**Background**

We sell handling equipment from a catalogue to small packing and press shops. They stack cartons and feed presses by hand and have no automation staff. We need a four-axis palletizing robot arm: it picks up a load, carries it level, turns it and sets it down. Our control cabinet exists and stands beside the arm.

**Goals**

- Carry 10 kg, gripper included, at 1483 mm from the base's turning axis. The load's centre of mass may lie 100 mm beside the axis it turns about.
- Keep the load level everywhere.
- At 850 mm from the base's axis, bring the tool face anywhere from 100 mm to 1.1 m above the floor.
- Swing through at least 290°, and turn the load half a turn either way.
- Reach 130°/s in the arm's axes and 180°/s in turning the load.
- Repeat a position within ±0.3 mm.
- Hold the load in a power cut, and know its position afterwards.
- If the control fails and an arm axis runs past its end, no main structural part may break.

**Constraints**

- 300 arms a year, at a production cost under €7,000 each without the cabinet.
- Mass under 190 kg; small shops place it with a light hoist.
- Plinths have four M16 anchors on a 272 mm square. The base with its connectors must fit 400 × 550 mm.
- Grippers fit ISO 9409-1-50-4-M6 and need compressed air through a 6 mm tube.
- Supply: 220 V three-phase, 3 kW.
- Indoors, two shifts a day, with carton dust and some oil mist. The three arm axes must be regreased without dismantling.

## Design

**1. What the reach asks of the links**

The shoulder stands 150 mm ahead of the base's axis and 460 mm above the floor. Lower arm and forearm are 610 mm each, and the load's axis lies 115 mm ahead of the wrist pivot. With the lower arm 85° forward and the forearm level, the reach is 150 + 608 + 610 + 115 = 1483 mm. Equal links also let both levelling rods be the same piece.

The forearm works from 85° below level to 25° above. At 850 mm this puts the tool face between about 60 and 1234 mm above the floor.

**2. Levelling by rods, not by a fifth motor**

A motor at the wrist could hold the load level. It would need a fifth drive with its own reducer, brake and cables, and the cost target speaks against that. Two parallelograms do the job instead. A post on the turret, a bell crank at the elbow and a horn on the wrist carry matching pin offsets, joined by two 610 mm rods.

The offsets keep the parallelograms open:

- The rear pins sit 224 mm behind and 100 mm above their axes. That parallelogram folds flat with the arm 114° forward, 29° beyond its range. With the pins straight behind, it would fold at 90°, only 5° beyond.
- The front pins sit 120 mm ahead and 160 mm above. That one folds with the forearm 53° up, 28° beyond its range. With the pins straight above, the forearm's low end would be 5° from folding.

Each rod is 20 mm bar with one right-hand and one left-hand thread, so turning it levels the flange.

**3. The elbow is driven at the elbow**

Motor and reducer down at the turret would take 8.1 × 9.81 × 0.608 = 48 N m off the shoulder. It would also need a second gear beside the shoulder's, a drive crank and another rod. The drive at the joint has fewer pieces and less play, so it stays there.

**4. Torque on each axis**

| Axis | Needed | Reducer, rated / peak | Motor × ratio, before losses |
|---|---|---|---|
| J1, turret | acceleration only | 412 / 1029 N m | 4.8 × 121 = 581 N m |
| J2, shoulder | about 370 N m at full stretch | 412 / 1029 N m | 581 N m |
| J3, elbow | about 116 N m, forearm level | 167 / 412 N m | 2.4 × 121 = 290 N m |
| J4, flange | acceleration only | 34 / 74 N m | 0.64 × 80 = 51 N m |

- J2: the load gives 98 N × 1.218 m = 119 N m. The estimated masses of the links add the rest.
- J1: the inertia is about 66 kg m², estimated, of which the load is 10 × 1.483² = 22. Rated torque reaches 148°/s in 66 × 2.58 / 412 = 0.41 s. It uses the same motor and reducer as J2, which saves cost in buying and spares.
- The cycloidal reducers' own bearings carry the links, so there are no separate slewing rings.
- Six M14 screws hold the arm to J2's reducer. At about 50 kN each, friction holds 6 × 50 × 0.15 × 0.0477 = 2.1 kN m, twice the peak. Steel strips spread their heads' load over the casting.

**5. Iron below, aluminium above**

Base, turret and post are cast iron: stiff, cheap, and no load on the shoulder. Lower arm, forearm, crank and wrist frame are A356, because their weight uses up J2's torque. The lower arm's waist is a closed box of about 89 × 82 mm with 10 mm walls. J2's peak torque stresses it to 1029 N m / 70 cm³ = 15 MPa. The sections at the two windows are open and weaker, and an overrun brings up to 32 kN × 0.102 m = 3.3 kN m. The stress there has to be worked out before release.

**6. A wrist that hangs on two trunnions**

The wrist frame is a fork. Two trunnions turn in preloaded taper roller bearings in the forearm's tip. The J4 motor stands upright in the frame and drives a strain-wave gear, which is short and light. A crossed roller bearing, 40 × 65 × 10 mm, carries the flange and the load's offset moment of 98 N × 0.1 m = 10 N m.

**7. Cheap pieces take the overrun**

Buffers stand 1° or 2° past the controller's limits.

- J1: a 24 mm mild steel pin carries the buffers. A stall puts 1029 / 0.174 = 5.9 kN on it, 39 mm above its seat, or 170 MPa; it stays straight. A full-speed overrun bends it.
- J2: a stall with the arm's weight gives (1029 + 370) / 0.102 = 13.7 kN, or 78 MPa in a 15 mm soft aluminium buffer. An overrun crushes it, at an estimated 32 kN.
- J3 has smaller buffers of the same kind.
- Polyurethane buffers in the wrist limit the forearm's tilt and keep the upper parallelogram from folding.

**8. Cables round the pedestal**

Cables through the middle of J1 would need a hollow reducer and an offset motor. Instead, a 36 mm closed cable chain rolls in the trough between the base's pedestal and its drum wall. Its bend radius of 56 mm is 7.5 times the thickest lead. This keeps the loop inside the footprint.

Beyond the turret a 20 mm conduit climbs the arm, crosses the crank and ends in a junction box on the forearm. The air tube runs with it to a union near the wrist. J4's leads cross the wrist pivot in a sleeve gripped on both sides.

**9. Power cuts, dirt and grease**

J1 to J3 have spring brakes. J4 turns about a vertical axis, so weight can't move it and it has none. Two lithium cells in the base keep the absolute encoders' count, and one can be changed while the other holds. Their board is drawn; cells and holders aren't in the model yet. Lip seals and O-rings close the gears. J1 to J3 each have a grease nipple and an outlet plug.

**Making 300 a year**

- Seven large pieces: sand castings, mostly with 1.2° draft and 3 mm stock on machined faces. Die-casting tools would not pay at this volume.
- Rod pins, trunnions, stub shaft and tool flange: turned, hardened on their journals or seal tracks, and ground.
- Motor plates, J4 housing, bearing ring, crank cap, washers, rods, stop pin and aluminium buffers: turned. The stop pin has a milled head and stays soft, so that it bends.
- Covers, connector panel, clamp plates and brackets: laser cut, and bent where needed.
- Bought: motors, reducers, bearings, seals, rod ends, cable chain, connectors and glands.

**Order of assembly**

1. Fit J1's stop and the chain's fixed end in the base. Screw the J1 reducer under the turret, lower both on the pedestal, and fit the M14 screws from below.
2. Fit the J1 motor, then J2's reducer, plate and motor.
3. Screw on the lower arm.
4. Build the forearm with its drive and screw it to the arm together with the crank's stub shaft.
5. Fit the crank, then the assembled wrist, setting the bearings' preload with shims.
6. Fit post, rods and pins; level the flange.
7. Fit harness, covers and panel; grease and zero the axes with a 4 mm gauge pin.

For service, the connector panel comes off with its leads attached, and the chain draws out through the opening.

**Check against the brief**

| Target | Verdict |
|---|---|
| 10 kg at 1483 mm | Met in static torque: 370 of 412 N m at J2. Bearing life to be tested |
| Load's centre 100 mm off axis | 10 N m at J4's bearing; life to be tested |
| Level load | Met by equal links and offsets; rod-end play to be tested |
| Tool height at 850 mm | Met: 60 to 1234 mm |
| Swing; turning the load | Met: 330°; ±360° |
| Speed | Met: 148°/s and 222°/s |
| ±0.3 mm | To be tested |
| Power cut | Brakes and absolute encoders provided; the backup cells and their holders must still be added, then tested |
| Overrun | To be tested, once the stress at the lower arm's windows is worked out |
| Under €7,000 | Not costed. Rod levelling, the shared J1 and J2 drive, equal rods and sand castings serve it |
| Under 190 kg | To be weighed; 165 kg is specified. Three M12 holes in the turret take eye bolts for the hoist |
| Plinth and base size | Met: 272 mm square; 342 × 489 mm without mating plugs. These have 61 mm left, and the cabinet's plugs and cable bends must be measured against that |
| Gripper face and air | Met: ISO face; the 6 mm tube ends at a union on the forearm, and the gripper's own tube goes on from there |
| 220 V, 3 kW | To be tested: the motors' ratings add up to 3.95 kW, so they can't all give full power at once. The controller must soften accelerations and keep the draw under 3 kW; that setting still has to be made. Lifting at full speed and full stretch takes (370 + 116) × 2.58 = 1250 W before losses, so this costs cycle time, not top speed |
| Dust and oil mist | To be tested |
| Regreasing | Met for J1 to J3; J4 is packed for life |

Weak spots:

- J2 has only a tenth of its rated torque spare at full stretch, on estimated masses. The links must be weighed to confirm it.
- The upper rod runs 120 mm beside the wrist's middle. A stall against a tilt buffer can put an estimated 6 kN in it and about 20 kN on the nearer trunnion. The legs of the wrist's horn bear this at a calculated 120 MPa; trunnion, bearing and the frame's pivot bosses still need a strength calculation for it.
- J2 and J3 can't use their full ranges in every pose, because the forearm's tilt is limited.

**Clear of the post**

The controller stops J2 at 32° behind upright, and the arm's rear tooth meets its buffer 1° later. A backward overrun crushes the buffer by an estimated 7.6 mm at 102 mm radius, or 4.3°, and the arm stops about 1.6° short of the post. With limit and stop 3° further back, it would strike the post. Even now, 2.8 mm more crush would bring it there, so the estimate needs a crush test before release. The limit at 32° costs reach only close to the base.

design.py (build123d, millimetres) builds the pieces and their assembly, and ends with product, the parts list, where each made piece names the folder of its shop programs. Its other words: bodies: what moves as one, the first standing still; joins: how the copies of a body hold; joints: a tree, each at 0 in the pose drawn; after: joints that move first; stops: copies that meet at the end of a range; loops: pins that close a linkage; couples: gears, screws, belts and cables; cables: drawn only; order: each copy with the way it comes from, and how far; show: about six seconds of the product at work; stands: false if it is held, hung or bolted down; mounted: what a wall, door or bench holds; carries: the load of its use; yearly: how many are made in a year; spec: the ratings, loads, sizes and flows of such a product; drives: what moves each axis; tools: tool points with their payload; unit: two parts of one bought reducer or screw. Part 1 of 4:

FILE: design.py
"""Four-axis palletizing robot: 10 kg payload, 1483 mm reach, two parallelograms that keep the flange level."""
import functools
import math
from types import SimpleNamespace as Sizes

from build123d import *


# Links lie in their own x (forward) and y (up, or along the lower arm); their z is the distance from the
# robot's middle plane toward the linkage side. Base and turret lie in the robot's frame.

# ---- Axes
SHOULDER = (150, 460)  # forward of J1, above the floor
ARM_LENGTH = 610  # lower arm, forearm and both tie rods
WRIST_OFFSET = 115  # wrist pivot to J4
LEAN = 6.7
REAR_PIN = (-224, 100)  # from the elbow on the crank, and from the shoulder on the post
FRONT_PIN = (120, 160)  # from the elbow on the crank, and from the wrist pivot on the horn
ELBOW = (SHOULDER[0] - ARM_LENGTH * math.sin(math.radians(LEAN)), SHOULDER[1] + ARM_LENGTH * math.cos(math.radians(LEAN)))
WRIST = (ELBOW[0] + ARM_LENGTH, ELBOW[1])
POST_PIN = (SHOULDER[0] + REAR_PIN[0], SHOULDER[1] + REAR_PIN[1])
J1_RANGE, J2_RANGE, J3_RANGE = (-165, 165), (-32, 85), (-60, 85)  # J2 forward from upright, J3 up from square
TILT_RANGE = (-85, 25)  # of the forearm from level; the upper parallelogram would fold flat at 53, and a stop near there can't hold J3

# ---- End stops and zero gauges
OVERRUN, SHORT_OVERRUN = 2, 1  # degrees from each end of a range to its buffer: J1 and J3; J2 and the forearm's tilt, whose linkages have little more room
J1_BUFFER = Sizes(d=20, high=8, screw=6, stud=8)  # polyurethane
TILT_BUFFER = J1_BUFFER
J2_BUFFER, J2_RELIEF = Sizes(d=15, high=24, screw=6, stud=12), (4.5, 3)  # soft aluminium; its thread's relief
SMALL_BUFFER, SMALL_RELIEF = Sizes(d=10, high=12, screw=5, stud=10), (3.7, 3)  # J3's, likewise
GAUGE, GAUGE_DEEP = 4, 8  # a pin through one link's hole enters the next link's at the axis's zero

# ---- Shop sizes
DRAFT = 1.2  # degrees, on all sand castings
STOCK = 3  # on cast faces that are machined
LEAD = 0.6  # lead-in of bores and spigots
EDGE_BREAK = 0.3  # the chamfer that the mill leaves on open cut edges; it isn't drawn
SLIP = 0.04  # off the diameter of a spigot or journal
PITCH = {3: 0.5, 4: 0.7, 5: 0.8, 6: 1, 8: 1.25, 10: 1.5, 12: 1.75, 14: 2, 16: 2, 25: 1.5}
CLEAR = {3: 3.4, 4: 4.5, 5: 5.5, 6: 6.6, 8: 9, 10: 11, 12: 13.5, 14: 15.5}
CAP_HEAD = {3: (5.5, 2.5), 4: (7, 3), 5: (8.5, 4), 6: (10, 5), 8: (13, 6), 10: (16, 8), 12: (18, 10), 14: (21, 12)}  # ISO 4762: head, key
SUNK_HEAD = 2.24  # ISO 10642: head over thread
THIN_SHEET, THICK_SHEET, BRACKET_SHEET = 1.9, 3.04, 4.76


def circle_of(diameter, count, first=0.0, at=(0, 0)):
    return [(at[0] + diameter / 2 * math.cos(a), at[1] + diameter / 2 * math.sin(a)) for a in (math.radians(first + 360 * k / count) for k in range(count))]


def grid_of(wide, high, at=(0, 0)):
    return [(at[0] + i * wide / 2, at[1] + j * high / 2) for i, j in ((-1, -1), (1, -1), (1, 1), (-1, 1))]


def swung(points, angle, at=(0, 0)):
    """The points, turned about the origin and then moved; their roundings stay."""
    c, s = math.cos(math.radians(angle)), math.sin(math.radians(angle))
    return [(at[0] + x * c - y * s, at[1] + x * s + y * c, *rest) for x, y, *rest in points]


def rows_of(gear, angle=0.0, at=(0, 0)):
    """The two rows of three screws in a cycloidal reducer's carrier."""
    return swung([(x, y) for x in (gear.row, -gear.row) for y in (-gear.step, 0, gear.step)], angle, at)


def bores_of(gear, angle=0.0, at=(0, 0)):
    """The three bores that go through a carrier: the middle one, and one for each crankshaft."""
    return swung([(0, 0), (0, gear.crank), (0, -gear.crank)], angle, at)


# ---- Servo motors: z = 0 is the flange, the shaft points to -z
MOTOR_130 = Sizes(side=130, length=150, cap=82, cap_high=44, spigot=110, spigot_high=5, circle=145, screw=8, flange=12, shaft=19, shaft_long=35, key=6, end_screw=6, power_at=45, cord=2)
MOTOR_80 = Sizes(side=80, length=112, cap=60, cap_high=30, spigot=70, spigot_high=3, circle=90, screw=6, flange=8, shaft=16, shaft_long=28, key=5, end_screw=5, power_at=62, cord=1.5)
MOTOR_60 = Sizes(side=60, length=50, cap=58, cap_high=28, spigot=50, spigot_high=3, circle=70, screw=4, flange=6, shaft=9, shaft_long=21, key=3, end_screw=3, power_at=37, cord=1.5)
POWER_PLUG, ENCODER_PLUG = Sizes(socket=16, pin=12, d=18), Sizes(socket=13, pin=9, d=15)  # keyed round plugs; neither enters the other's socket
SOCKET_LONG, ELBOW_PLUG_HIGH, ELBOW_PLUG_OUT = 10, 12, 18

# ---- Cycloidal reducers: z = 0 is the output face, the motor stands at +z
GEAR_40 = Sizes(outer=190, spigot=160, carrier=128, nose=7, flange=(31, 53), back=59, circle=175, screw=8, row=42, step=28, row_screw=14, row_deep=24, motor_at=99, hub=30, motor=MOTOR_130,
                plate=15, boss=160, room=132, room_deep=12, crank=36, port_circle=None)
GEAR_20 = Sizes(outer=145, spigot=124, carrier=100, nose=6, flange=(25, 45), back=50, circle=135, screw=6, row=33, step=20, row_screw=10, row_deep=18, motor_at=83, hub=25, motor=MOTOR_80,
                plate=12, boss=120, room=102, room_deep=9, crank=28, port_circle=94)
CASE_SCREWS, CASE_FIRST = 16, 11.25
PILOT_DEEP = 3  # of a carrier in its link
RATIO = 121
O_RING, THIN_O_RING = 2, 1.5  # cords
GROOVE = {O_RING: (2.7, 1.6), THIN_O_RING: (2.1, 1.2)}  # width and depth
BORE_RING = 18  # O-ring round each of a carrier's open bores
NIPPLE, NIPPLE_THREAD = 8, 10  # DIN 71412 A M8, and its tapped depth

# ---- Pivots: taper roller bearing 32005 and lip seal 30 x 47 x 7
TAPER_BORE, TAPER_OUTER, TAPER_WIDE, TAPER_CUP = 25, 47, 15, 11.5
SEAL_SHAFT, SEAL_WIDE = 30, 7
TAPER_SEAT = 46.96  # P7
TAPER_SHOULDER = 41  # bore of the solid shoulder between two outer rings
SHIM, TRUNNION_SHIM = 0.5, 0.46  # nominal; picked at assembly to set each pair's preload

# ---- Base
DRUM, DRUM_WALL, DRUM_TOP = 321, 13, 171
FOOT, FOOT_PAD, FOOT_PAD_FROM, FOOT_HIGH, FOOT_RELIEF = 165, 171, 46, 22, 2  # half widths of plate and pads
BASE_PARTING, BASE_FLOOR = 8, 17
ANCHORS, ANCHOR_HOLE, ANCHOR_SEAT, ANCHOR_SUNK = grid_of(272, 272), 18, 32, 2  # for M16
DRAINS, DRAIN = grid_of(240, 40), 9  # in the drum's floor; they also hold the casting on the mill
BOX_REAR, BOX_SHOULDER, BOX_NECK, BOX_TOP, BOX_WALL = -287, -222, (-185, 108), 147, 10
BOX_MOUTH = (220, 84)
NECK_PAD, BOX_BLEND = (-184, -130, 112, 144), 4  # from, to, half width, top; the blends round it and at the box's foot
PANEL, PANEL_AT = (264, 122), 75
PANEL_SCREWS = [(y, z) for y in (-122, 0, 122) for z in (-52, 52)]
STOP_HEAD = (162, 205, 151, 170)  # the block that carries J1's buffers: from and to behind J1, under, top
J1_STOP_AT = (174, 160)  # radius and height of the buffers
STOP_AT, STOP_SHANK, STOP_SEAT, STOP_SWAY = (-179, 0), 24, (73, 121), 40  # its shank, the bore that holds it from and to, and the room above in which it bends
STOP_BOSS, STOP_BOSS_UNDER, STOP_SCREW_AT = 54, 67, 92  # in the box
STOP_DIP = (60, 4)  # width and depth of the recess into which the block tips
J1_OUTPUT = 89
PEDESTAL, PEDESTAL_HOLLOW, PEDESTAL_PAD = 208, 184, 160  # between the pedestal and the drum's wall lies the cable chain's trough
DECK, DECK_THICK, DECK_ARC = 86, 12, (100, 165)  # a shelf across the trough, beyond the loop's reach, on which the chain's upper run glides
GREASE_WELL, GREASE_BORE, GREASE_DRAIN_AT = (14, 18.5), 10, 76  # J1's outlet, from a well under the carrier to a plug in the drum's far side
GREASE_DRAIN, GREASE_STEP, GREASE_ANGLE = 16, 62, 112  # the plug's thread, how deep its core hole goes, and its place under the shelf
ROW_GRIP, ROW_SLOT, ROW_STRIP = 21, 26, 25.4  # the casting under the M14 heads, the slot that takes them, and the steel strip on its floor

# ---- J1 cable chain
CHAIN, CHAIN_BEND, CHAIN_RADIUS = 36, 56, 124  # its bend is 7.5 times the thickest lead in it
CHAIN_LOOP = 332  # degrees round the drum to the rolling loop, which travels half as far as J1; the chain has slack beyond a bent stop
CHAIN_HOLE, CHAIN_SCREWS, CHAIN_FLANGE, CHAIN_GRIP = 38, 58, 4, 14  # its two ends: seat, screws, flange, and the top of the strain relief
CHAIN_FIXED, CHAIN_POST = (-190, -36, 46), 14  # the fixed end lies on two posts in the box, and faces the panel
CHAIN_TUNNEL = (-88, -10, 70)  # through the drum's wall: from, to, top
BASE_EARTH = 54  # beside the fixed end, in the far post

# ---- Turret
RIM, RIM_UNDER, RIM_TOP, TURRET_FLOOR = 344, 174, 208, 186
J1_SEAT = J1_OUTPUT + GEAR_40.flange[1]
J1_MOTOR = J1_OUTPUT + GEAR_40.motor_at
J1_BOSS, J1_PAD = 204, 172
CHEEK, CHEEK_FACE, CHEEK_BACK = 204, 57, -5
J2_OUTPUT = 63
J2_SEAT = J2_OUTPUT - GEAR_40.flange[0]
NECK_REAR, NECK_KNEE = 68, (190, 245)
CHEEK_NOTCH = (452, 496, 26)  # from, to, and its floor
KEY_ROOM = 11  # a notch in the cheek's edge lets a straight key down to the J1 motor's front screw
WELL = (-90, 70, 100, 384)  # round the J1 motor: rear, linkage side, motor side, top
WELL_CORNER = 28  # under the cheek, on the linkage side, where J2's torque pulls on the shell
HILL = [  # height, rear, front, linkage side, motor side, how much it narrows forward, how full it is
    (196, -169, 169, 169, 169, 0.0, 2.0), (222, -156, 166, 152, 152, 0.0, 2.0), (250, -132, 180, 133, 130, 0.04, 2.2), (280, -90, 193, 119, 108, 0.08, 2.4),
    (310, -34, 203, 106, 86, 0.1, 2.6), (340, 22, 213, 88, 50, 0.1, 2.8), (366, 72, 220, 50, 3, 0.1, 3.0)]
HILL_ROOM = [
    (TURRET_FLOOR, -156, 156, 156, 156, 0.0, 2.0), (216, -145, 152, 141, 141, 0.0, 2.0), (244, -120, 164, 122, 119, 0.04, 2.2), (274, -79, 178, 108, 96, 0.08, 2.4),
    (302, -28, 188, 95, 75, 0.1, 2.6), (328, 24, 196, 79, 46, 0.1, 2.8), (348, 62, 198, 46, 14, 0.1, 3.0)]
SCOOP, SCOOP_WALL = [(0, 52, 0), (138, 52, 60), (192, 120, 80), (200, 200, 0), (0, 200, 0)], 18  # round J2, where the arm's hub swings: radius, distance out
SCOOP_EDGE, RIM_BLEND = 14, 10
GALLERY_FACE, GALLERY_BACK, GALLERY_TOP, GALLERY_UNDER, GALLERY_REAR = 172, -125, 275, 195, -174
GALLERY_FRONT = [(44, GALLERY_UNDER, 5), (44, 216, 10), (21, 292, 14), (2, 305, 12), (-30, GALLERY_TOP, 30)]
GALLERY_TAIL = [(GALLERY_REAR, GALLERY_TOP, 4), (GALLERY_REAR, 257, 10), (-150, GALLERY_UNDER, 8)]
GALLERY_ROOM = [(22, 213, 8), (10, 272, 8), (-22, 256, 20), (-154, 256, 6), (-136, 213, 8)]
SIDE_COVER_SCREWS = [(-162, 264), (-66, 264), (2, 288), (31, 205), (-56, 205), (-142, 205)]
HATCH, HATCH_AT = (52, 170), (-130, 0)  # in the gallery's roof
TOP_COVER, TOP_COVER_SCREWS = (80, 206), grid_of(56, 190)
ROOF_EDGE, ROOF_STOCK = -38, 20  # the roof is milled up to here
FAR_RIDGE = (-172, -96, -106, 284)  # from, to, inner side, top
RIDGE_STEP = (-160, -136, 291)  # from, to, top
GALLERY_RIB = [(24, 270, 2), (39, 286, 3), (16, 311, 3), (2, 296, 2)]  # over the conduit's exit
HARNESS_AT = (-CHAIN_RADIUS, 0)  # the chain's moving end, under the hatch
POWER_LEAD, ELBOW_LEAD, THIN_LEAD, EARTH_LEAD, AIR_TUBE, BUNDLE = 7.5, 7, 4.5, 3, 6, 12
CONDUIT, CONDUIT_HOLE, GLAND_THREAD, GLAND_CAP = 20, 25, 23, 13
CONDUIT_EXIT, CONDUIT_SLOPE = (33, 254, 150), 17  # forward, up, out; degrees upward
TURRET_STOP = (162, 184, 20, 151, 254)  # from, to, half width, under, top; low enough to cover its buffers
LIFT_LUG, LIFT_HOLES = (86, 131, 167, 212, 232), [(109, -140), (109, 140)]
STOP_BLEND, LIFT_BLEND, LEDGE = 8, 3, (36, 94, 221)  # round the roots of stop and lifting lugs; the ledge from the gallery to the near lug: from, to, top
REAR_LUG, REAR_LIFT_HOLE = (-208, 251, 17), (-192, 0)  # rear, under, half width; the third eye bolt puts the centre of mass between them
J2_STOP_AT, ARM_PAD, PAD_RAMP = (102, 72), (88, 116, 26, 86), 54  # radius and distance out of the buffers; their pads: radius from and to, width, distance out
J1_NIPPLE, GREASE_POCKET = (-75, 0), (16, 70)  # a pocket of this size, at this radius, joins its hole to the grease room
TURRET_DRAIN, TURRET_DRAIN_AT = 8, 135  # level with the floor, through the rim's far side
TURRET_EARTH = (-118, 62)  # under the hatch

# ---- Rear post
POST_BACK, POST_FACE, POST_WEB = 110, 139, 8
POST_FOOT = (-173, -65, 303)  # from, to, top
POST_SCREWS = [(-148, -158), (-88, -158)]
POST_DOWELS, DOWEL, DOWEL_LONG = [(-155, -124), (-85, -124)], 6, 20

# ---- Rod pins, rod ends and tie rods
PIN_BOSS, PIN_STEP = 53, 38
PIN_BODY, PIN_CAP, PIN_CAP_THICK, PIN_CIRCLE = 20, 53, 4, 43
SHORT_PIN, LONG_PIN = 33.5, 66  # cap to shoulder
PIN_WASHER, PIN_WASHER_THICK = 24, 4.5
EYE_BORE, EYE_WIDE, EYE_THICK, EYE_HEAD, EYE_BALL = 14, 19, 13.5, 34, 25.4  # rod end M14, ISO 12240-4
EYE_SHANK, EYE_THREAD, EYE_NECK, EYE_FLATS, EYE_HEX = 57, 25, 20, 22, 8
NUT_FLATS, NUT_THICK = 21, 7  # ISO 4035 M14
ROD_D, ROD_TIP, ROD_SHOULDER = 20, 36, 73  # tip and shoulder from the eye's centre
ROD_RELIEF = (11, 5)
REAR_ROD = POST_BACK + SHORT_PIN + EYE_WIDE / 2

# ---- Lower arm
HUB, HEAD = 172, 132
ARM_PARTING, ARM_WALL = 88, 10
HUB_FACE, HUB_BACK, HUB_FLOOR = 103, 62, 97
WAIST_FACE, WAIST_BACK, WAIST_FRONT, WAIST_REAR = 164, 82, 4, -85
HEAD_FACE, HEAD_BACK = 130, 70
HUB_PAD, HEAD_PAD = 146, 116
J2_ROWS, J3_ROWS = 22, 8  # degrees
HUB_RECESS, HUB_RECESS_DEEP, HUB_BOSS, HUB_BOSS_FACE = 132, 1.5, 40, 99.5
HUB_TEETH, TOOTH_REACH, TOOTH_FACE = [(36, 46, (30, 116)), (187, 174, (-81, 70))], 112, 92  # degrees: the flank that meets a buffer, and the tip's end; where the back runs into the arm
J2_GAUGE = circle_of(190, 1, 45)  # through the front tooth, into the cheek when the arm is upright
J3_STOP_AT, J3_STOP_BOSS = (91, 50), (82, 104, 42)  # radius and distance out of the buffers; their boss under the head: radius from and to, face
J3_STOP_CORNER, J3_STOP_BLEND = 4, 10  # that boss's corners, and the blend round its root
J3_GAUGE = circle_of(GEAR_20.circle, 1, -90)  # through the arm's back, into the forearm's root when the two are square
HEAD_NIPPLE_AT, HEAD_WELL = 130, 12  # degrees; its hole meets a well under the carrier's middle
J3_OUTPUT = 71
STUB_SEAT, STUB_FLANGE, STUB_FLANGE_THICK, STUB_PLAY = 112, 96, 10, 0.1
CLAMP_PLATES, CLAMP_HOLES, CLAMP_FACE = [(-44, 177), (-44, 394)], (56, 86), 166
LOWER_WINDOW = [(0, 0, 68, "hub"), (12, 149, 7), (-6, 149, 6), (-6, 123, 8), (-69, 123, 14)]
BROW = (24, 160, 215)  # the face is thicker round the lower window's corners: its wall, up to where, and where it has run out
ROOM_BLEND = 5  # of the hollow's corners behind the face
UPPER_WINDOW = [(0, 476, 16), (29, 556, 14), (-54, 556, 16), (-60, 476, 18)]
ARM_TOOLING = [(x, y + step) for x, y in CLAMP_PLATES for step in (-20, 20)]  # holes that hold the casting on the router, under the plates
BUSH_GRIP = 0.6  # the liners are so much narrower than the conduit
SADDLE_WIDE, SADDLE_THICK = 10, 1.5
SLEEVE = 12  # spiral sleeve in which J4's two leads cross the wrist pivot
CLIP, SMALL_CLIP = Sizes(bush=32, long=22, holes=CLAMP_HOLES[0], screw=5, tube=CONDUIT), Sizes(bush=20, long=16, holes=36, screw=4, tube=SLEEVE)  # saddles and their liners
STAND_RISE, STAND_SHIFT, STAND_ANGLE, STAND_BEND = 34, 15, 30, 3.2  # the upper plate is joggled outward and forward, so that its saddle passes over the crank

# ---- Bell crank
CRANK_FACE, CRANK_THICK, CRANK_WEB = 196, 21, 7
CRANK_RIB, CRANK_RIB_BACK = [(12, 18, 3), (34, -4, 3), (55, 59, 150), (133, 143, 3), (108, 160, 3), (40, 70, 150)], 152  # behind the front strut, against the upper rod's twist
CRANK_HUB, CRANK_HUB_BACK, CRANK_CAP_THICK, CRANK_CAP_CIRCLE = 76, 138, 6, 65
CRANK_SEATS = (161, 169)  # the backs of its bearings
CRANK_REAR_BACK, CRANK_FRONT_BACK = 166, 134
CRANK_FRONT_WINDOW = [(22, 45, 8), (46, 88, 100), (94, 148, 8), (40, 136, 200), (-20, 121, 14), (4, 45, 8)]
CRANK_REAR_WINDOW = [(-18, 27, 10), (-47, 114, 16), (-156, 106, 12), (-156, 75, 12), (-48, 27, 20)]
BRACKET_SCREWS = [(-99, 124), (-87, 124)]
BRACKET = Sizes(foot=(-106, -79), under=116, knee=149, shelf=(-116, -44), wing=22, top=172, long=62, saddle=(-80, 156))
END_WASHER, END_WASHER_THICK = 34, 5.5
UPPER_ROD = CRANK_FACE - LONG_PIN - EYE_WIDE / 2

# ---- Forearm
ROOT, ROOT_FACE, ROOT_STEP, TIP = 156, 66, (146, 58), 62
FOREARM_HALF, FOREARM_WALL = 40, 6
FOREARM_BACK = [(330, 59, 2500), (20, 73, 300)]
FOREARM_BELLY = [(30, -68, 20), (105, -40, 300), (260, -17, 800), (445, -12, 1000)]
J3_SEAT = J3_OUTPUT - GEAR_20.flange[0]
TIP_SEAT = 15  # the back of each bearing
ROOT_LUG_FLANK, REAR_ROOT_LUG, ROOT_LUG_REACH = -14, (158, 140), 101  # degrees: the flanks that meet J3's buffers
TIP_LUG, TIP_LUG_ANGLE = [(5, -30, 2), (50, -35, 2), (54, -14, 2), (15, -14, 2)], -36  # with the flank that meets its buffer upward; degrees from the forearm
FOREARM_PADS = [(-20, 79), (255, 69), (503, 46)]
FOREARM_WINDOWS = [(190, 18, 52, 34), (470, 14, 52, 22)]  # middle, length, height
WINDOW_SCREWS, WINDOW_FACE = 72, -42
FOREARM_TOOLING = [(91, -10), (ARM_LENGTH + 16, -41)]  # holes in the two lugs, which hold the casting on the router
FOREARM_COVER, AIR_OUT = (86, 36), (-17, 0)
ELBOW_GLAND = Sizes(thread=16, long=9, flats=19, nut=3, high=34, bend=14, nose=24, at=(7, 0), angle=25)  # it aims J4's sleeve under the wrist pivot
FOREARM_EARTH = (248, 18)

# ---- Wrist
WRIST_HALF, WRIST_WALL, WRIST_RIM = 55, 12, 3
WRIST_UNDER, WRIST_FLOOR, WRIST_FLOOR_FROM = -33, -17, 63
PIVOT_BOSS, PIVOT_FACE, PIVOT_INNER = 66, 61, 42
TRUNNION_THICK, TRUNNION_CIRCLE, JACK_CIRCLE = 7, 55, 38
HORN_BACK, HORN_FACE, HORN_STEP = UPPER_ROD - EYE_WIDE / 2 - LONG_PIN, 86, 95
HORN_FOOT = -8  # where it leaves the wall
HORN = [(200, HORN_FOOT, 0), (171, 30, 70), (*FRONT_PIN, PIN_BOSS / 2 - 2, "hub"), (63, 87, 160), (0, PIVOT_BOSS / 2 - 1, 0), (0, HORN_FOOT, 0)]
HORN_WINDOW = [(155, WRIST_RIM + 1, 24), (118, 142, 19), (82, 72, 100), (47, WRIST_RIM + 24, 22), (72, WRIST_RIM + 1, 22)]
HORN_LEAN, HORN_BLEND = 3, 16  # degrees outward, toward the upper rod; the blend round its boss
HORN_DEPTH = [(WRIST_RIM + 3, 1, 0), (10, 11, 10), (70, 16, 100), (128, 29, 30), (156, 47, 0)]  # against that rod's twist, the legs are deep: height, and how far in they reach
HORN_RAKE = 24  # degrees: they run inward and back
MOTOR_ROOM, FOREARM_ROOM = 63, [(36, -40), (36, 27), (40, 35), (41, 58), (60, 200)]  # what they leave free: round the motor, and behind them for the forearm
WRIST_PADS, WRIST_PAD_HOLES, WRIST_PAD_FACE = (57, 115), (-7, -25), 57
NOSE_PAD, NOSE_HOLE = (3, 24, 8), (-18, 8)  # on the wrist's front: height, width, top; its hole
LUG_STOP_AT, BACK_STOP_AT = 44, (48, 21)  # radius of the buffer for the tip's lug; radius and distance out of that for the forearm's back
STOP_THICK, STOP_WALL = 14, 9  # the bar and the boss behind them, and the wall from that bar down to the floor
STOP_BAR_UNDER, LUG_PAD = -6, 24  # that bar's underside; the width of the pad there that faces the tip's lug
WRIST_CLAMP = (85, -9, -68)  # the pad of the sleeve's saddle, on the far cheek

# ---- J4: heights from the wrist pivot
J4_FLANGE, J4_FLANGE_THICK, J4_BODY, J4_CIRCLE, J4_SCREWS = 103, 10, 83, 94, 10
J4_PILOT_DEEP, J4_RECESS, J4_RING = 3, (68.5, -27), 72  # the circular spline's pilot in the frame, the room for its screws' heads, and the O-ring round it
J4_FIT = 0.01  # play of the motor's spigot and of the circular spline in their pilots
WAVE = Sizes(outer=70, wide=7.5, circle=62, screws=12, pitch=50.8, long=33.5, stand=4.7, boss=32, bore=16, boss_circle=24, boss_screws=8, boss_screw=5, hub=20.9, ratio=80)  # strain wave set 20
WAVE_SEAT, WAVE_ROOM = -38, 54
OLDHAM = Sizes(sleeve=14, float=0.3, flange=2.2, tongue=4, deep=1.2)  # the wave generator's coupling
CUP_END = WAVE_SEAT + WAVE.stand + WAVE.wide - WAVE.long
ROLLER_BORE, ROLLER_OUTER, ROLLER_WIDE, ROLLER_PITCH, ROLLER_UNDER = 40, 65, 10, 52, -72.5  # crossed roller bearing
RING_NIP, DISC_NIP = 0.05, 0.02  # the seats are faced so much shorter than the bearing's measured width
RING_THICK, RING_PILOT, RING_CIRCLE, RING_SCREWS = 3, 2, 75, 16  # the bearing stands out of the housing and centres the ring
J4_GAUGE = circle_of(RING_CIRCLE, 1, 180 + 180 / RING_SCREWS)  # through the flange, into the ring between two screws
J4_SEAL = (48, 56, 4)
TOOL_TOP, TOOL_FACE = -79, -93
TOOL_CIRCLE, TOOL_RECESS, TOOL_RECESS_DEEP = 50, 31.5, 6  # ISO 9409-1-50-4-M6

# ---- Connector panel and battery board
CONNECTOR, CONNECTOR_CUT, CONNECTOR_HOLES, CONNECTORS_AT = (43, 83, 28), (35, 52), (32, 70), [(-72, 0), (-18, 0)]  # heavy-duty housing, size 6B
EARTH_AT, LOCK_WASHER = (24, -22), 1.2
UNION, UNION_HOLE, UNION_LONG, AIR_IN = 12, 12.5, 14, (22, 18)  # bulkhead union for the gripper's air
BOARD_SOCKET, CELL_ROWS, CELL_PEGS, CELL_PEG = (-11, -23), (18.5, 0.5), (46.5, 12), 2.64  # holders for AA cells
BOARD, BOARD_HOLES, BOARD_AT, BOARD_THICK, STANDOFF = (64, 72), (56, 64), (72, 0), 1.6, 10
JUNCTION_BOX, BOX_GLAND, BOX_GLAND_AT = (86, 50, 38), 22, (0, 4)


# ======== Sketches and features that many pieces share
SIDE = Plane.XZ  # x forward, y up, z toward the linkage side
BACK = Plane((0, 0, 0), (0, -1, 0), (-1, 0, 0))  # seen from behind the base


def outline(points, inset=0.0):
    """A face of lines and arcs, counter-clockwise: (x, y, r) is a corner rounded by r, (x, y, r, "hub") a circle that the outline wraps."""
    centres = [Vector(p[0], p[1]) for p in points]
    hubs = [(p[2] if len(p) > 3 else 0) for p in points]
    count, ways, edges = len(points), [], []
    for i in range(count):
        span = centres[(i + 1) % count] - centres[i]
        ways.append(span.normalized().rotate(Axis.Z, -math.degrees(math.asin((hubs[(i + 1) % count] - hubs[i]) / span.length))))
    arcs = []
    for i, p in enumerate(points):
        before, after = (Vector(w.Y, -w.X) for w in (ways[i - 1], ways[i]))
        turn = math.degrees(math.atan2(ways[i - 1].cross(ways[i]).Z, ways[i - 1].dot(ways[i])))
        turn = turn % 360 if hubs[i] else turn
        radius = math.copysign(p[2], turn)
        middle = before.rotate(Axis.Z, turn / 2)
        if not hubs[i] and radius * (radius - inset) <= 0:
            centre = centres[i] - middle * ((inset + radius) / math.cos(math.radians(turn / 2)))
        else:
            centre, radius = centres[i] - middle * (0 if hubs[i] else radius / math.cos(math.radians(turn / 2))), radius - inset
        arcs.append([centre + way * radius for way in (before, middle, after)])
    for arc, following, way in zip(arcs, arcs[1:] + arcs[:1], ways):
        assert (following[0] - arc[2]).dot(way) > 0, f"two roundings overlap at {arc[2]}"
        if (arc[0] - arc[2]).length > 1e-6:
            edges.append(Edge.make_three_point_arc(*arc))
        edges.append(Edge.make_line(arc[2], following[0]))
    return Face(Wire(edges))


def oblong(x0, x1, y0, y1, radius):
    return outline([(x0, y0, radius), (x1, y0, radius), (x1, y1, radius), (x0, y1, radius)])


def box_of(wide, long, radius):
    return oblong(-wide / 2, wide / 2, -long / 2, long / 2, radius)


def disc(diameter, at=(0, 0)):
    return Face(Wire.make_circle(diameter / 2, Plane((*at, 0))))


def drafted(face, low, high, parting=None, edge=0.0, on=Plane.XY, draft=DRAFT):
    """The face drawn from the parting down to low and up to high, with draft; edge rounds both ends, or (low, high)."""
    parting, halves = low if parting is None else parting, []
    for end, radius in zip((low, high), edge if isinstance(edge, tuple) else (edge, edge)):
        if end != parting:
            half = Solid.extrude_taper(face, (0, 0, abs(end - parting)), draft) if draft else Solid.extrude(face, (0, 0, abs(end - parting)))
            half = half.fillet(radius, half.faces().sort_by(Axis.Z)[-1].edges()) if radius else half
            halves.append((half if end > parting else half.mirror(Plane.XY)).translate((0, 0, parting)))
    return (halves[0].fuse(halves[1]) if len(halves) > 1 else halves[0]).solid().transform_shape(on.reverse_transform)


def prism(face, low, high, on=Plane.XY):
    return drafted(face, low, high, on=on, draft=0)


def chamfered(points):
    """A polygon's corners; (a, b, c) is broken by a chamfer of c."""
    out = []
    for before, p, after in zip(points[-1:] + points[:-1], points, points[1:] + points[:1]):
        for q in (before, after) if len(p) > 2 else (p,):
            step = p[2] / math.dist(p[:2], q[:2]) if len(p) > 2 else 0
            out.append((p[0] + (q[0] - p[0]) * step, p[1] + (q[1] - p[1]) * step))
    return out


def half_section(points):
    """The half section (radius, height) of a round piece."""
    return Face(Wire.make_polygon([(r, 0, z) for r, z in chamfered(points)]))


def ring_of(inner, outer, low, high):
    return [(inner / 2, low), (outer / 2, low), (outer / 2, high), (inner / 2, high)]


def round_body(points, at=(0, 0), on=Plane.XY):
    return Solid.revolve(half_section(points), 360, Axis.Z).moved(on.location * Pos(*at))


def sink(on, points, profile, mode=Mode.SUBTRACT):
    """Cuts a round hole at each point of a plane; the profile is (diameter, depth) from the mouth down."""
    section = [(0, -profile[0][1]), *((d / 2, -z) for d, z in profile)] + ([(0, -profile[-1][1])] if profile[-1][0] else [])
    add([round_body(section, p, on) for p in points], mode=mode)


def point_of(diameter):
    return diameter / 2 / math.tan(math.radians(70))


def core_drill(thread):
    return round(thread - PITCH[thread] + 0.01, 1)


def tapped(on, points, thread, deep, through=False):
    core, floor = core_drill(thread), deep + 2 * PITCH[thread]
    sink(on, points, [(thread, 0), (thread, deep)] + ([] if through else [(core, deep), (core, floor), (0, floor + point_of(core))]))


def drilled(on, points, diameter, deep):
    sink(on, points, [(diameter, 0), (diameter, deep)])


def blind(on, points, diameter, deep):
    sink(on, points, [(diameter, 0), (diameter, deep), (0, deep + point_of(diameter))])


def dowel_holes(on, points, deep):
    sink(on, points, [(DOWEL, 0), (DOWEL, deep), (DOWEL - 0.2, deep), (DOWEL - 0.2, deep + 1), (0, deep + 1 + point_of(DOWEL - 0.2))])


def rebate_of(spigot, cord):
    """Diameter and depth of the rebate for an O-ring that lies round a spigot."""
    return spigot + 2 * GROOVE[cord][0], GROOVE[cord][1]


BORE_RING_SEAT = (BORE_RING + 2 * O_RING, GROOVE[O_RING][1])


def seat(on, at, diameter, deep):
    """A bore with its lead-in."""
    sink(on, [at], [(diameter + 2 * LEAD, 0), (diameter, LEAD), (diameter, deep)])


def counterbored(on, points, thread, wide, sunk, deep):
    sink(on, points, [(wide, 0), (wide, sunk), (CLEAR[thread], sunk), (CLEAR[thread], deep)])


def countersunk(on, points, thread, deep, over=0.0):
    head = SUNK_HEAD * thread
    sink(on, points, [(head + 2 * over, -over), (CLEAR[thread], (head - CLEAR[thread]) / 2), (CLEAR[thread], deep)])


def faced(face, level, reach, on=Plane.XY):
    """Mills away what stands within the face, from the level on by reach."""
    add(prism(face, min(level, level + reach), max(level, level + reach), on), mode=Mode.SUBTRACT)


def above(z, on=Plane.XY):
    return on.offset(z)


def below(z, on=Plane.XY):
    """The plane at z whose holes run upward; its points keep their x, and their y changes sign."""
    return Plane(on.offset(z).origin, on.x_dir, -on.z_dir)


def flipped(points):
    return [(x, -y) for x, y in points]


def creases(part, inside=True):
    """The sharp inside corners of a casting, or its sharp outside edges."""
    solid, sides = part.solid(), {}
    for face in solid.faces():
        for edge in face.edges():
            sides.setdefault(edge, []).append(face.normal_at(edge @ 0.5))
    return [edge for edge, (a, *b) in sides.items() if b and a.dot(b[0]) < 0.95 and solid.is_inside(edge @ 0.5 + (a - b[0]).normalized() * 0.1) == inside]


def row_slots(gear, angle, at=(0, 0)):
    holes = rows_of(gear, angle, at)
    return [outline([(*holes[k], ROW_SLOT / 2, "hub"), (*holes[k + 2], ROW_SLOT / 2, "hub")]) for k in (0, 3)]


def radial(angle, radius, z, at=(0, 0)):
    """The plane that looks outward from an axis."""
    (origin,), (out, across) = swung([(radius, 0)], angle, at), swung([(1, 0), (0, 1)], angle)
    return Plane((*origin, z), (*across, 0), (*out, 0))


def buffer_seat(buffer, angle, radius, z, side, beside=0.0, at=(0, 0), lean=0.0):
    """The plane under a buffer whose face lies along the angle, or beside it; side 1 looks counter-clockwise; it leans with the casting's draft."""
    (origin,), (along, out) = swung([(radius, beside - side * buffer.high)], angle, at), swung([(1, 0), (0, side)], angle)
    return Plane((*origin, z), (*along, 0), (*out, math.tan(math.radians(lean))))


def stud_holes(seats, buffer):
    for on in seats:
        tapped(on, [(0, 0)], buffer.screw, buffer.stud + 2)


def grown(height):
    """What the draft takes from a wall over this height."""
    return height * math.tan(math.radians(DRAFT))


def tooth(flanks, inner, outer, more=0.0):
    """A lug between two radial flanks, whose round roots run into its hub."""
    low, high = sorted(flanks)
    flank = [(inner - 4, -18, 4), (inner, 0, 6), (outer, 0, 4)]
    return outline([(0, 0, 4)] + swung(flank, low) + swung([(x, -y, r) for x, y, r in flank[::-1]], high), -more)


# ======== Base
J1_STOPS = [(side * (J1_RANGE[1] + OVERRUN), side) for side in (-1, 1)]
J1_SEATS = [buffer_seat(J1_BUFFER, angle, *J1_STOP_AT, -side, side * TURRET_STOP[2]) for angle, side in J1_STOPS]
CHAIN_PLANE = BACK.offset(-CHAIN_FIXED[0]).shift_origin(CHAIN_FIXED)
CHAIN_HOLES = circle_of(CHAIN_SCREWS, 2)
GREASE_DEEP = DRUM / 2 - grown(GREASE_DRAIN_AT - BASE_PARTING)
DRUM_GAUGE, GREASE_OUTLET = radial(0, DRUM / 2 - grown(J1_STOP_AT[1] - BASE_PARTING), J1_STOP_AT[1]), radial(GREASE_ANGLE, GREASE_DEEP, GREASE_DRAIN_AT)
STOP_BOSS_BACK = BACK.offset(STOP_BOSS / 2 - STOP_AT[0]).shift_origin((STOP_AT[0] - STOP_BOSS / 2, 0, STOP_SCREW_AT))


def box_plan(rear):
    half = [(rear, -FOOT, 6), (BOX_SHOULDER, -FOOT, 8), (BOX_NECK[0], -BOX_NECK[1], 16), (-126, -BOX_NECK[1], 22), (-92, -122, 3), (-60, -90, 10)]
    return half + [(x, -y, r) for x, y, r in half[::-1]]


@functools.cache
def base_outside():
    rear = BOX_REAR - 2 * STOCK
    with BuildPart() as base:
        add(drafted(outline(box_plan(rear)), BASE_PARTING, BOX_TOP, edge=2.5))
        add(drafted(oblong(*NECK_PAD[:2], -NECK_PAD[2] - 1, NECK_PAD[2] + 1, 6), BASE_PARTING, NECK_PAD[3], edge=4))
        fillet(creases(base.part), BOX_BLEND)
        add(drafted(disc(DRUM), BASE_PARTING, DRUM_TOP + STOCK))
        add(round_body([(0, FOOT_HIGH - 4), (DRUM / 2 + 3.5, FOOT_HIGH - 4), (DRUM / 2 + 3.5, FOOT_HIGH - 1.5), (DRUM / 2 + 1, FOOT_HIGH + 0.2), (DRUM / 2 - 1, FOOT_HIGH + 4), (0, FOOT_HIGH + 4)]))
        add(drafted(outline([(rear, -FOOT, 6), (FOOT, -FOOT, 14), (FOOT, FOOT, 14), (rear, FOOT, 6)]), FOOT_RELIEF, FOOT_HIGH - 1, BASE_PARTING))
        for x0, x1 in ((FOOT_PAD_FROM, FOOT_PAD), (4 - FOOT, -FOOT_PAD_FROM)):
            for y0, y1 in ((FOOT_PAD_FROM, FOOT_PAD), (-FOOT_PAD, -FOOT_PAD_FROM)):
                add(drafted(oblong(x0, x1, y0, y1, 6), -STOCK, FOOT_HIGH, BASE_PARTING, (0, 2)))
        skirt = drafted(outline(box_plan(rear), -BOX_BLEND), FOOT_HIGH - 2, FOOT_HIGH - 1 + BOX_BLEND, draft=45)
        add(skirt & prism(oblong(BOX_SHOULDER, NECK_PAD[0] + 4, 4 - FOOT, FOOT - 4, 0), 0, BOX_TOP))
    return base.part


def stop_recess():
    return oblong(-STOP_HEAD[1] - 4, 1 - STOP_HEAD[0], -STOP_DIP[0] / 2, STOP_DIP[0] / 2, 10)


def pedestal_room():
    """Under the pedestal, where the J1 screws go in; with the print of its core."""
    return drafted(disc(PEDESTAL_HOLLOW), -36, J1_OUTPUT - ROW_GRIP - 2, BASE_PARTING, (0, 3), draft=2.5)


@functools.cache
def base_room():
    """The trough round the pedestal, the connector box, and the chain's tunnel between them; with the prints of their core."""
    x, y, z = CHAIN_FIXED
    with BuildPart() as box:
        add(drafted(outline(box_plan(BOX_REAR + 6)[:3] + [(-90, -BOX_NECK[1], 10), (-90, BOX_NECK[1], 10)] + box_plan(BOX_REAR + 6)[-3:], BOX_WALL), BASE_FLOOR + 1, BOX_TOP - BOX_WALL, edge=2.5))
        add(drafted(disc(DRUM), BASE_PARTING, DRUM_TOP), mode=Mode.SUBTRACT)
        for y0, y1 in ((-CHAIN_SCREWS / 2 - 8, -CHAIN_HOLE / 2 - 2), (CHAIN_HOLE / 2 + 2, BASE_EARTH + 10)):
            add(prism(oblong(x, x + CHAIN_POST, y + y0, y + y1, 2), BASE_FLOOR, z + 12), mode=Mode.SUBTRACT)
        add(drafted(box_of(STOP_BOSS + 20, STOP_BOSS, 14).translate((STOP_AT[0] + 10, 0)), STOP_BOSS_UNDER, BOX_TOP, BOX_TOP, (4, 0), draft=0), mode=Mode.SUBTRACT)
        add(prism(oblong(-BOX_MOUTH[0] / 2, BOX_MOUTH[0] / 2, PANEL_AT - BOX_MOUTH[1] / 2, PANEL_AT + BOX_MOUTH[1] / 2, 6), -BOX_REAR - 24, -BOX_REAR + 40, BACK))
    with BuildPart() as room:
        add(drafted(disc(DRUM - 2 * DRUM_WALL), BASE_FLOOR, DRUM_TOP + 40, BASE_FLOOR + 8, (5, 0)))
        add(prism(oblong(*CHAIN_TUNNEL[:2], BASE_FLOOR + 2, CHAIN_TUNNEL[2], 8), x + CHAIN_POST + 4, -PEDESTAL / 2 - 2, Plane.YZ))
        add(box.part)
        add(drafted(disc(PEDESTAL), BASE_FLOOR - 1, DECK, edge=4, draft=2.5), mode=Mode.SUBTRACT)
        add(drafted(disc(PEDESTAL_PAD), DECK - 1, J1_OUTPUT + PILOT_DEEP + STOCK, draft=2.5), mode=Mode.SUBTRACT)
        deck = Plane.XZ * oblong(PEDESTAL / 2 - 16, DRUM / 2 - 6, DECK - DECK_THICK, DECK, 0)
        add(Solid.revolve(deck, DECK_ARC[1] - DECK_ARC[0], Axis.Z).rotate(Axis.Z, DECK_ARC[0]), mode=Mode.SUBTRACT)
        for angle in DECK_ARC:
            add(round_body(ring_of(0, DECK_THICK, 0, (DRUM - PEDESTAL) / 2 + 6), on=radial(angle, PEDESTAL / 2 - 12, DECK - DECK_THICK / 2 - 0.1)), mode=Mode.SUBTRACT)
        add(round_body(ring_of(0, GREASE_DRAIN + 9, -GREASE_STEP - 6, -4), on=GREASE_OUTLET), mode=Mode.SUBTRACT)
    return room.part


PANEL_PLANE = BACK.offset(-BOX_REAR).shift_origin((BOX_REAR, 0, PANEL_AT))


def make_base():
    pedestal_top, heads = J1_OUTPUT + PILOT_DEEP, J1_OUTPUT - ROW_GRIP
    with BuildPart() as base:
        add(base_outside())
        add([base_room(), pedestal_room()], mode=Mode.SUBTRACT)
        faced(disc(3 * DRUM), 0, -2 * STOCK)
        faced(disc(3 * DRUM), DRUM_TOP, 2 * STOCK)
        faced(disc(3 * DRUM), -BOX_REAR, 4 * STOCK, BACK)
        faced(disc(PEDESTAL_PAD + 10), pedestal_top, 2 * STOCK)
        seat(above(pedestal_top), (0, 0), GEAR_40.carrier, PILOT_DEEP)
        for slot in row_slots(GEAR_40, 0):
            faced(slot, heads, -6)
        drilled(above(J1_OUTPUT), rows_of(GEAR_40), CLEAR[GEAR_40.row_screw], ROW_GRIP)
        sink(above(FOOT_HIGH), ANCHORS, [(ANCHOR_SEAT, 0), (ANCHOR_SEAT, ANCHOR_SUNK), (ANCHOR_HOLE, ANCHOR_SUNK), (ANCHOR_HOLE, FOOT_HIGH)])
        drilled(above(BASE_FLOOR + 2), DRAINS, DRAIN, BASE_FLOOR + 2)
        drilled(above(J1_OUTPUT), bores_of(GEAR_40), *BORE_RING_SEAT)
        drilled(above(J1_OUTPUT), [(0, 0)], *GREASE_WELL)
        core = core_drill(GREASE_DRAIN)
        cone = (core - GREASE_BORE) / 2 / math.tan(math.radians(59))
        sink(GREASE_OUTLET, [(0, 0)], [(core, 0), (core, GREASE_STEP), (GREASE_BORE, GREASE_STEP + cone), (GREASE_BORE, GREASE_DEEP)])
        tapped(GREASE_OUTLET.offset(0.2), [(0, 0)], GREASE_DRAIN, 20, through=True)
        faced(stop_recess(), BOX_TOP - STOP_DIP[1], STOP_DIP[1] + 1)
        drilled(above(BOX_TOP), [STOP_AT], STOP_SWAY, BOX_TOP - STOP_SEAT[1])
        seat(above(STOP_SEAT[1]), STOP_AT, STOP_SHANK, STOP_SEAT[1] - STOP_SEAT[0])
        drilled(STOP_BOSS_BACK, [(0, 0)], CLEAR[6], STOP_BOSS / 2)
        blind(DRUM_GAUGE.offset(0.1), [(0, 0)], GAUGE, GAUGE_DEEP)
        tapped(CHAIN_PLANE, [*CHAIN_HOLES, (-BASE_EARTH, 0)], 5, 10)
        tapped(PANEL_PLANE, PANEL_SCREWS, 5, 10)
    return base.part


STOP_SECTION = [(0, STOP_SEAT[0]), (STOP_SHANK / 2 - SLIP / 2, STOP_SEAT[0], 1), (STOP_SHANK / 2 - SLIP / 2, STOP_HEAD[2]), (0, STOP_HEAD[2])]
STOP_SEATS = [Plane(on.origin - Vector(STOP_AT), on.x_dir, on.z_dir) for on in J1_SEATS]
STOP_SCREW = radial(180, STOP_SHANK / 2, STOP_SCREW_AT)


def stop_head():
    """Its flanks lie square to the turret's lug."""
    on = STOP_SEATS[1]
    flank = [on.origin + on.x_dir * ((-x - STOP_AT[0] - on.origin.X) / on.x_dir.X) for x in STOP_HEAD[:2]]
    return outline([(p.X, p.Y, 3) for p in flank] + [(p.X, -p.Y, 3) for p in flank[::-1]])


def make_stop_pin():
    """J1's end stop. It bears the drive's peak torque, 6 kN; an overrun at full speed and reach, 220 J, bends its shank by 11 at under 23 kN, and it is replaced."""
    with BuildPart() as pin:
        revolve(half_section(STOP_SECTION), Axis.Z)
        add(prism(stop_head(), *STOP_HEAD[2:]))
        stud_holes(STOP_SEATS, J1_BUFFER)
        tapped(STOP_SCREW, [(0, 0)], 6, 13)
    return pin.part


# ======== Turret
J2_STOPS = [(HUB_TEETH[1][0] - J2_RANGE[0] + SHORT_OVERRUN, -1), (HUB_TEETH[0][0] - J2_RANGE[1] - SHORT_OVERRUN, 1)]
J2_SEATS = [Plane(SIDE.location * buffer_seat(J2_BUFFER, angle, *J2_STOP_AT, side, at=SHOULDER, lean=DRAFT).location) for angle, side in J2_STOPS]
LUG_GAUGE, TURRET_OUTLET = radial(0, TURRET_STOP[1], J1_STOP_AT[1]), radial(TURRET_DRAIN_AT, RIM / 2, TURRET_FLOOR + TURRET_DRAIN / 2 - 0.5)
CHEEK_GAUGE, J1_POCKET = swung(J2_GAUGE, 0, SHOULDER), (-GREASE_POCKET[1], 0)
MOVING_END_SCREWS = swung(CHAIN_HOLES, 90, HARNESS_AT)

def hill(rows):
    """The shell that rises from the rim to the cheek: egg-shaped sections, widest round the J1 motor."""
    wires = []
    for z, rear, front, near, far, narrowing, full in rows:
        points = []
        for k in range(24):
            c, s = math.cos(k * math.pi / 12), math.sin(k * math.pi / 12)
            reach = (abs(c) ** full + abs(s) ** full) ** (-1 / full)
            points.append(Vector((rear + front) / 2 + (front - rear) / 2 * c * reach, (far if s > 0 else near) * s * reach * (1 - narrowing * c * reach), z))
        ways = [Vector(0, (points[1] - points[-1]).Y / 2) if k == 0 else Vector(0, (points[13] - points[11]).Y / 2) if k == 12 else (points[(k + 1) % 24] - points[k - 1]) / 2 for k in range(24)]
        wires.append(Wire([Edge.make_spline([points[k % 24] for k in range(start, start + 13)], [ways[k % 24] for k in range(start, start + 13)], parameters=list(range(13)), scale=False) for start in (0, 12)]))
    return Solid.make_loft(wires)


def scoop(wall=0):
    section = outline([(r + wall * (r > 0), z - wall * (r < 150), radius) for r, z, radius in SCOOP])
    return Solid.revolve(Plane.XZ * section, 360, Axis.Z).moved(SIDE.location * Pos(*SHOULDER) * Rot(0, 0, 90))


def gallery_side():
    return outline(GALLERY_FRONT + GALLERY_TAIL)


def arm_pad(angle, side):
    """The seat of a J2 buffer, with a round root and a ramp behind it."""
    inner, outer, wide, top = ARM_PAD
    foot, root, lean = CHEEK_FACE - 0.3, SCOOP[0][1] - 4, grown(top - J2_STOP_AT[1])
    profile = [(-9, root, 0), (PAD_RAMP, root, 0), (PAD_RAMP, SCOOP[0][1], 0), (wide, top, 12), (lean, top, 2), (-grown(J2_STOP_AT[1] - foot), foot, 7), (-9, foot, 0)]
    ramp = prism(outline([(-side * (J2_BUFFER.high + t), z, r) for t, z, r in profile][::-side]), inner - 5, outer + 5, Plane.YZ)
    y0, y1 = sorted((-side * (J2_BUFFER.high - 8), -side * (J2_BUFFER.high + PAD_RAMP - 1)))
    return (ramp & drafted(oblong(inner, outer, y0, y1, 3), root + 1, top + 1)).moved(SIDE.location * Pos(*SHOULDER) * Rot(0, 0, angle))


@functools.cache
def turret_outside():
    shell, key = (hill(HILL) - scoop()).solid(), circle_of(MOTOR_130.circle, 1, 45)[0][0]
    with BuildPart() as turret:
        add(round_body([(0, RIM_UNDER - 1), (RIM / 2, RIM_UNDER - 1), (RIM / 2, RIM_TOP, 3), (RIM / 2 - 20, RIM_TOP + 12), (0, RIM_TOP + 12)]))
        add(drafted(oblong(-RIM, RIM, RIM_UNDER, RIM, 10), -RIM, RIM, 0, on=SIDE), mode=Mode.INTERSECT)
        boss = round_body([(0, J1_SEAT - 10), (J1_BOSS / 2, J1_SEAT - 10), (J1_BOSS / 2, TURRET_FLOOR), (0, TURRET_FLOOR)])
        add(boss & drafted(oblong(-RIM, RIM, J1_SEAT - STOCK - 1, RIM, 10), -RIM, RIM, 0, on=SIDE))
        add(shell.fillet(SCOOP_EDGE, [e for e in creases(shell, False) if e.center().Z > RIM_TOP and e.center().Y < -SCOOP[0][1]]))
        fillet([e for e in creases(turret.part) if e.center().Z > RIM_TOP], RIM_BLEND)
        neck = outline([(NECK_REAR, RIM_TOP - 8, 5), (RIM / 2 - 16, RIM_TOP - 8, 5), (*NECK_KNEE, 60), (*SHOULDER, CHEEK / 2, "hub"), (NECK_REAR + 2, 388, 20)])
        add(drafted(neck, CHEEK_BACK - STOCK, CHEEK_FACE, 0, (0, 4), SIDE))
        add(drafted(oblong(0, key + KEY_ROOM / 2, SHOULDER[1] - 56, SHOULDER[1] + 56, 3), key - KEY_ROOM / 2, CHEEK_FACE + 1, CHEEK_FACE + 1, on=SIDE), mode=Mode.SUBTRACT)
        side = [(x, y + 1.5 * (y == GALLERY_TOP), r) for x, y, r in GALLERY_FRONT + GALLERY_TAIL]
        add(drafted(outline(side, -grown(GALLERY_FACE)), 0, GALLERY_FACE + STOCK, on=SIDE))
        add(drafted(outline([(WELL[0] + 4, GALLERY_UNDER, 5), (WELL[0] + 4, side[-3][1], 4), *side[-3:]], -grown(GALLERY_FACE)), GALLERY_BACK, 0, 0, (3, 0), SIDE))
        add(drafted(oblong(*FAR_RIDGE[:2], GALLERY_TOP - 10, FAR_RIDGE[3] + 2.5, 3), GALLERY_BACK + 4, 0, 0, on=SIDE))
        add(drafted(oblong(*RIDGE_STEP[:2], GALLERY_TOP - 5, RIDGE_STEP[2] + 2.5, 4), GALLERY_BACK + 4, 0, 0, on=SIDE))
        add(drafted(outline(GALLERY_RIB, -grown(CONDUIT_EXIT[2])), 0, CONDUIT_EXIT[2] - 8, edge=2, on=SIDE))
        add(drafted(oblong(REAR_LUG[0], GALLERY_REAR + 12, REAR_LUG[1], GALLERY_TOP + 2, 4), -REAR_LUG[2], REAR_LUG[2], 0, 3, SIDE))
        add(drafted(oblong(TURRET_STOP[0], TURRET_STOP[1], *TURRET_STOP[3:], 4), -TURRET_STOP[2], TURRET_STOP[2], 0, 3, SIDE))
        fillet([e for e in turret.edges(Select.NEW) if e.center().Z < RIM_TOP - 4], STOP_BLEND)
        add(drafted(oblong(LIFT_LUG[0] - 3, LIFT_LUG[1] + 3, LIFT_LUG[3] - 3, LIFT_LUG[4] + 3, 8), -LIFT_LUG[2], LIFT_LUG[2], 0, 3, SIDE))
        roots = [e for e in turret.edges(Select.NEW) if abs(e.center().Y) > WELL[1]]
        for side in (1, -1):
            fillet([e for e in roots if side * e.center().Y > 0], LIFT_BLEND)
        rim = Solid.revolve(Plane.XZ * oblong(RIM / 2 - 24, RIM / 2 - 0.2, RIM_TOP - 10, LEDGE[2], 3), 360, Axis.Z)
        add(rim & drafted(oblong(*LEDGE[:2], RIM_TOP - 16, LEDGE[2] + 2.5, 3), 0, RIM / 2, on=SIDE))
        add([arm_pad(*stop) for stop in J2_STOPS])
    return turret.part


@functools.cache
def turret_rooms():
    """The shell's inside with the motor's well and the cable gallery, and the cheek's bore; with the prints of their cores."""
    x, y = HATCH_AT
    with BuildPart() as room:
        add(hill(HILL_ROOM) - scoop(SCOOP_WALL))
        well = drafted(oblong(WELL[0] - 1.5, NECK_REAR + 1.5, TURRET_FLOOR + 14, WELL[3], 6), -WELL[2], WELL[1], 0, 4, SIDE)
        plan = oblong(-RIM, NECK_REAR + 1, -WELL[1] - 0.2, RIM, WELL_CORNER) + oblong(-RIM, RIM, WELL_CORNER - WELL[1], RIM, 0)
        add(well & prism(plan, TURRET_FLOOR, WELL[3] + 1))
        add(drafted(outline(GALLERY_ROOM, -1.5), 56, GALLERY_FACE + 36, on=SIDE))
        add(drafted(outline([(WELL[0] - 8, 213, 8), (WELL[0] - 8, 258, 8), (-160, 258, 6), (-142, 213, 8)]), GALLERY_BACK + 14, 70, 0, on=SIDE))
        add(drafted(oblong(WELL[0] - 30, WELL[0] + 20, 214, 257, 6), 1 - WELL[2], WELL[1] - 1, 0, on=SIDE))
        add(drafted(oblong(x - HATCH[0] / 2, x + HATCH[0] / 2, 246, GALLERY_TOP + 36, 4), -HATCH[1] / 2, HATCH[1] / 2, 0, on=SIDE))
        add(prism(disc(J1_PAD), TURRET_FLOOR - 1, J1_MOTOR + STOCK), mode=Mode.SUBTRACT)
        add(prism(disc(MOTOR_130.spigot - 2 * STOCK), J1_SEAT - 36, J1_MOTOR + 2 * STOCK))
        add(prism(disc(GEAR_40.room - 2 * STOCK), J1_SEAT - 36, J1_SEAT + GEAR_40.room_deep - STOCK))
    with BuildPart() as bore:
        add(drafted(disc(GEAR_40.spigot - 2 * STOCK, SHOULDER), 0, CHEEK_FACE + 24, on=SIDE))
        add(drafted(disc(GEAR_40.outer - 2 * STOCK, SHOULDER), CHEEK_BACK - 30, J2_SEAT - STOCK, 0, on=SIDE))
    return room.part, bore.part


def cheek_notch():
    return oblong(SHOULDER[0] + GEAR_40.outer / 2 - 22, SHOULDER[0] + CHEEK / 2 + 22, *CHEEK_NOTCH[:2], 10)


def turret_roof():
    """What is milled flat for the post's foot and the top cover."""
    return [oblong(GALLERY_REAR - 30, ROOF_EDGE, -GALLERY_FACE - 30, -WELL[1] - 30, 10), oblong(REAR_LUG[0] - 8, WELL[0] + 8, -WELL[1] - 50, -FAR_RIDGE[2], 10)]


CONDUIT_PLANE = Plane((CONDUIT_EXIT[0], -CONDUIT_EXIT[2], CONDUIT_EXIT[1]), (0, 1, 0), (math.cos(math.radians(CONDUIT_SLOPE)), 0, math.sin(math.radians(CONDUIT_SLOPE))))
CASE_HOLES_40 = circle_of(GEAR_40.circle, CASE_SCREWS, CASE_FIRST)
RECESS_40 = GEAR_40.back - GEAR_40.flange[1] + 0.5


def make_turret():
    with BuildPart() as turret:
        add(turret_outside())
        for room in turret_rooms():
            add(room, mode=Mode.SUBTRACT)
        # J1: the reducer's case below, the motor above
        faced(disc(J1_BOSS + 20), J1_SEAT, -10)
        seat(below(J1_SEAT), (0, 0), GEAR_40.spigot, RECESS_40)
        drilled(below(J1_SEAT), [(0, 0)], GEAR_40.room, GEAR_40.room_deep)
        drilled(below(J1_SEAT), [(0, 0)], MOTOR_130.spigot, J1_MOTOR - J1_SEAT + STOCK)
        faced(disc(J1_PAD + 2), J1_MOTOR, STOCK + 1)
        drilled(above(J1_MOTOR), [(0, 0)], *rebate_of(MOTOR_130.spigot, MOTOR_130.cord))
        tapped(below(J1_SEAT), CASE_HOLES_40, GEAR_40.screw, 16)
        tapped(above(J1_MOTOR), circle_of(MOTOR_130.circle, 4, 45), MOTOR_130.screw, J1_MOTOR - J1_SEAT, through=True)  # the cheek overhangs: tapped from below, then plugged there
        drilled(below(J1_SEAT), [J1_POCKET], GREASE_POCKET[0], GEAR_40.room_deep)
        drilled(above(J1_MOTOR), [J1_NIPPLE], core_drill(NIPPLE), J1_MOTOR - J1_SEAT)
        tapped(above(J1_MOTOR), [J1_NIPPLE], NIPPLE, NIPPLE_THREAD, through=True)
        drilled(below(RIM_UNDER - 1), [HARNESS_AT], CHAIN_HOLE, TURRET_FLOOR - RIM_UNDER + 2)
        blind(TURRET_OUTLET.offset(1), [(0, 0)], TURRET_DRAIN, 22)
        drilled(LUG_GAUGE.offset(0.1), [(0, 0)], GAUGE, TURRET_STOP[1] - TURRET_STOP[0] + 1)
        tapped(above(TURRET_FLOOR), [TURRET_EARTH, *MOVING_END_SCREWS], 5, TURRET_FLOOR - RIM_UNDER, through=True)
        # J2: the reducer goes in from the motor side
        faced(disc(CHEEK + 4, SHOULDER), CHEEK_BACK, -30, SIDE)
        seat(below(CHEEK_BACK, SIDE), flipped([SHOULDER])[0], GEAR_40.outer + 1, J2_SEAT - CHEEK_BACK)
        seat(below(J2_SEAT, SIDE), flipped([SHOULDER])[0], GEAR_40.spigot, CHEEK_FACE - J2_SEAT + 1)
        tapped(below(J2_SEAT, SIDE), flipped(circle_of(GEAR_40.circle, CASE_SCREWS, CASE_FIRST, SHOULDER)), GEAR_40.screw, 16)
        faced(cheek_notch(), CHEEK_NOTCH[2], CHEEK_BACK - CHEEK_NOTCH[2], SIDE)
        stud_holes(J2_SEATS, J2_BUFFER)
        blind(above(CHEEK_FACE, SIDE), CHEEK_GAUGE, GAUGE, GAUGE_DEEP)
        # the gallery: side cover, top cover and post
        faced(oblong(GALLERY_REAR - 30, 70, GALLERY_UNDER - 12, 330, 10), GALLERY_FACE, 2 * STOCK, SIDE)
        tapped(above(GALLERY_FACE, SIDE), SIDE_COVER_SCREWS, 5, 10)
        for face in turret_roof():
            faced(face, GALLERY_TOP, ROOF_STOCK)
        tapped(above(GALLERY_TOP), [(HATCH_AT[0] + x, y) for x, y in TOP_COVER_SCREWS], 5, 10)
        tapped(above(GALLERY_TOP), POST_SCREWS, 8, 24, through=True)
        dowel_holes(above(GALLERY_TOP), POST_DOWELS, DOWEL_LONG / 2)
        tapped(above(LIFT_LUG[4] + 2), LIFT_HOLES, 12, 26, through=True)
        tapped(above(GALLERY_TOP), [REAR_LIFT_HOLE], 12, GALLERY_TOP - REAR_LUG[1] + 1, through=True)
        tapped(CONDUIT_PLANE.offset(4), [(0, 0)], CONDUIT_HOLE, 30, through=True)
    return turret.part


# ======== Rear post
POST_MIDDLE = (POST_BACK + 2 + POST_FACE) / 2
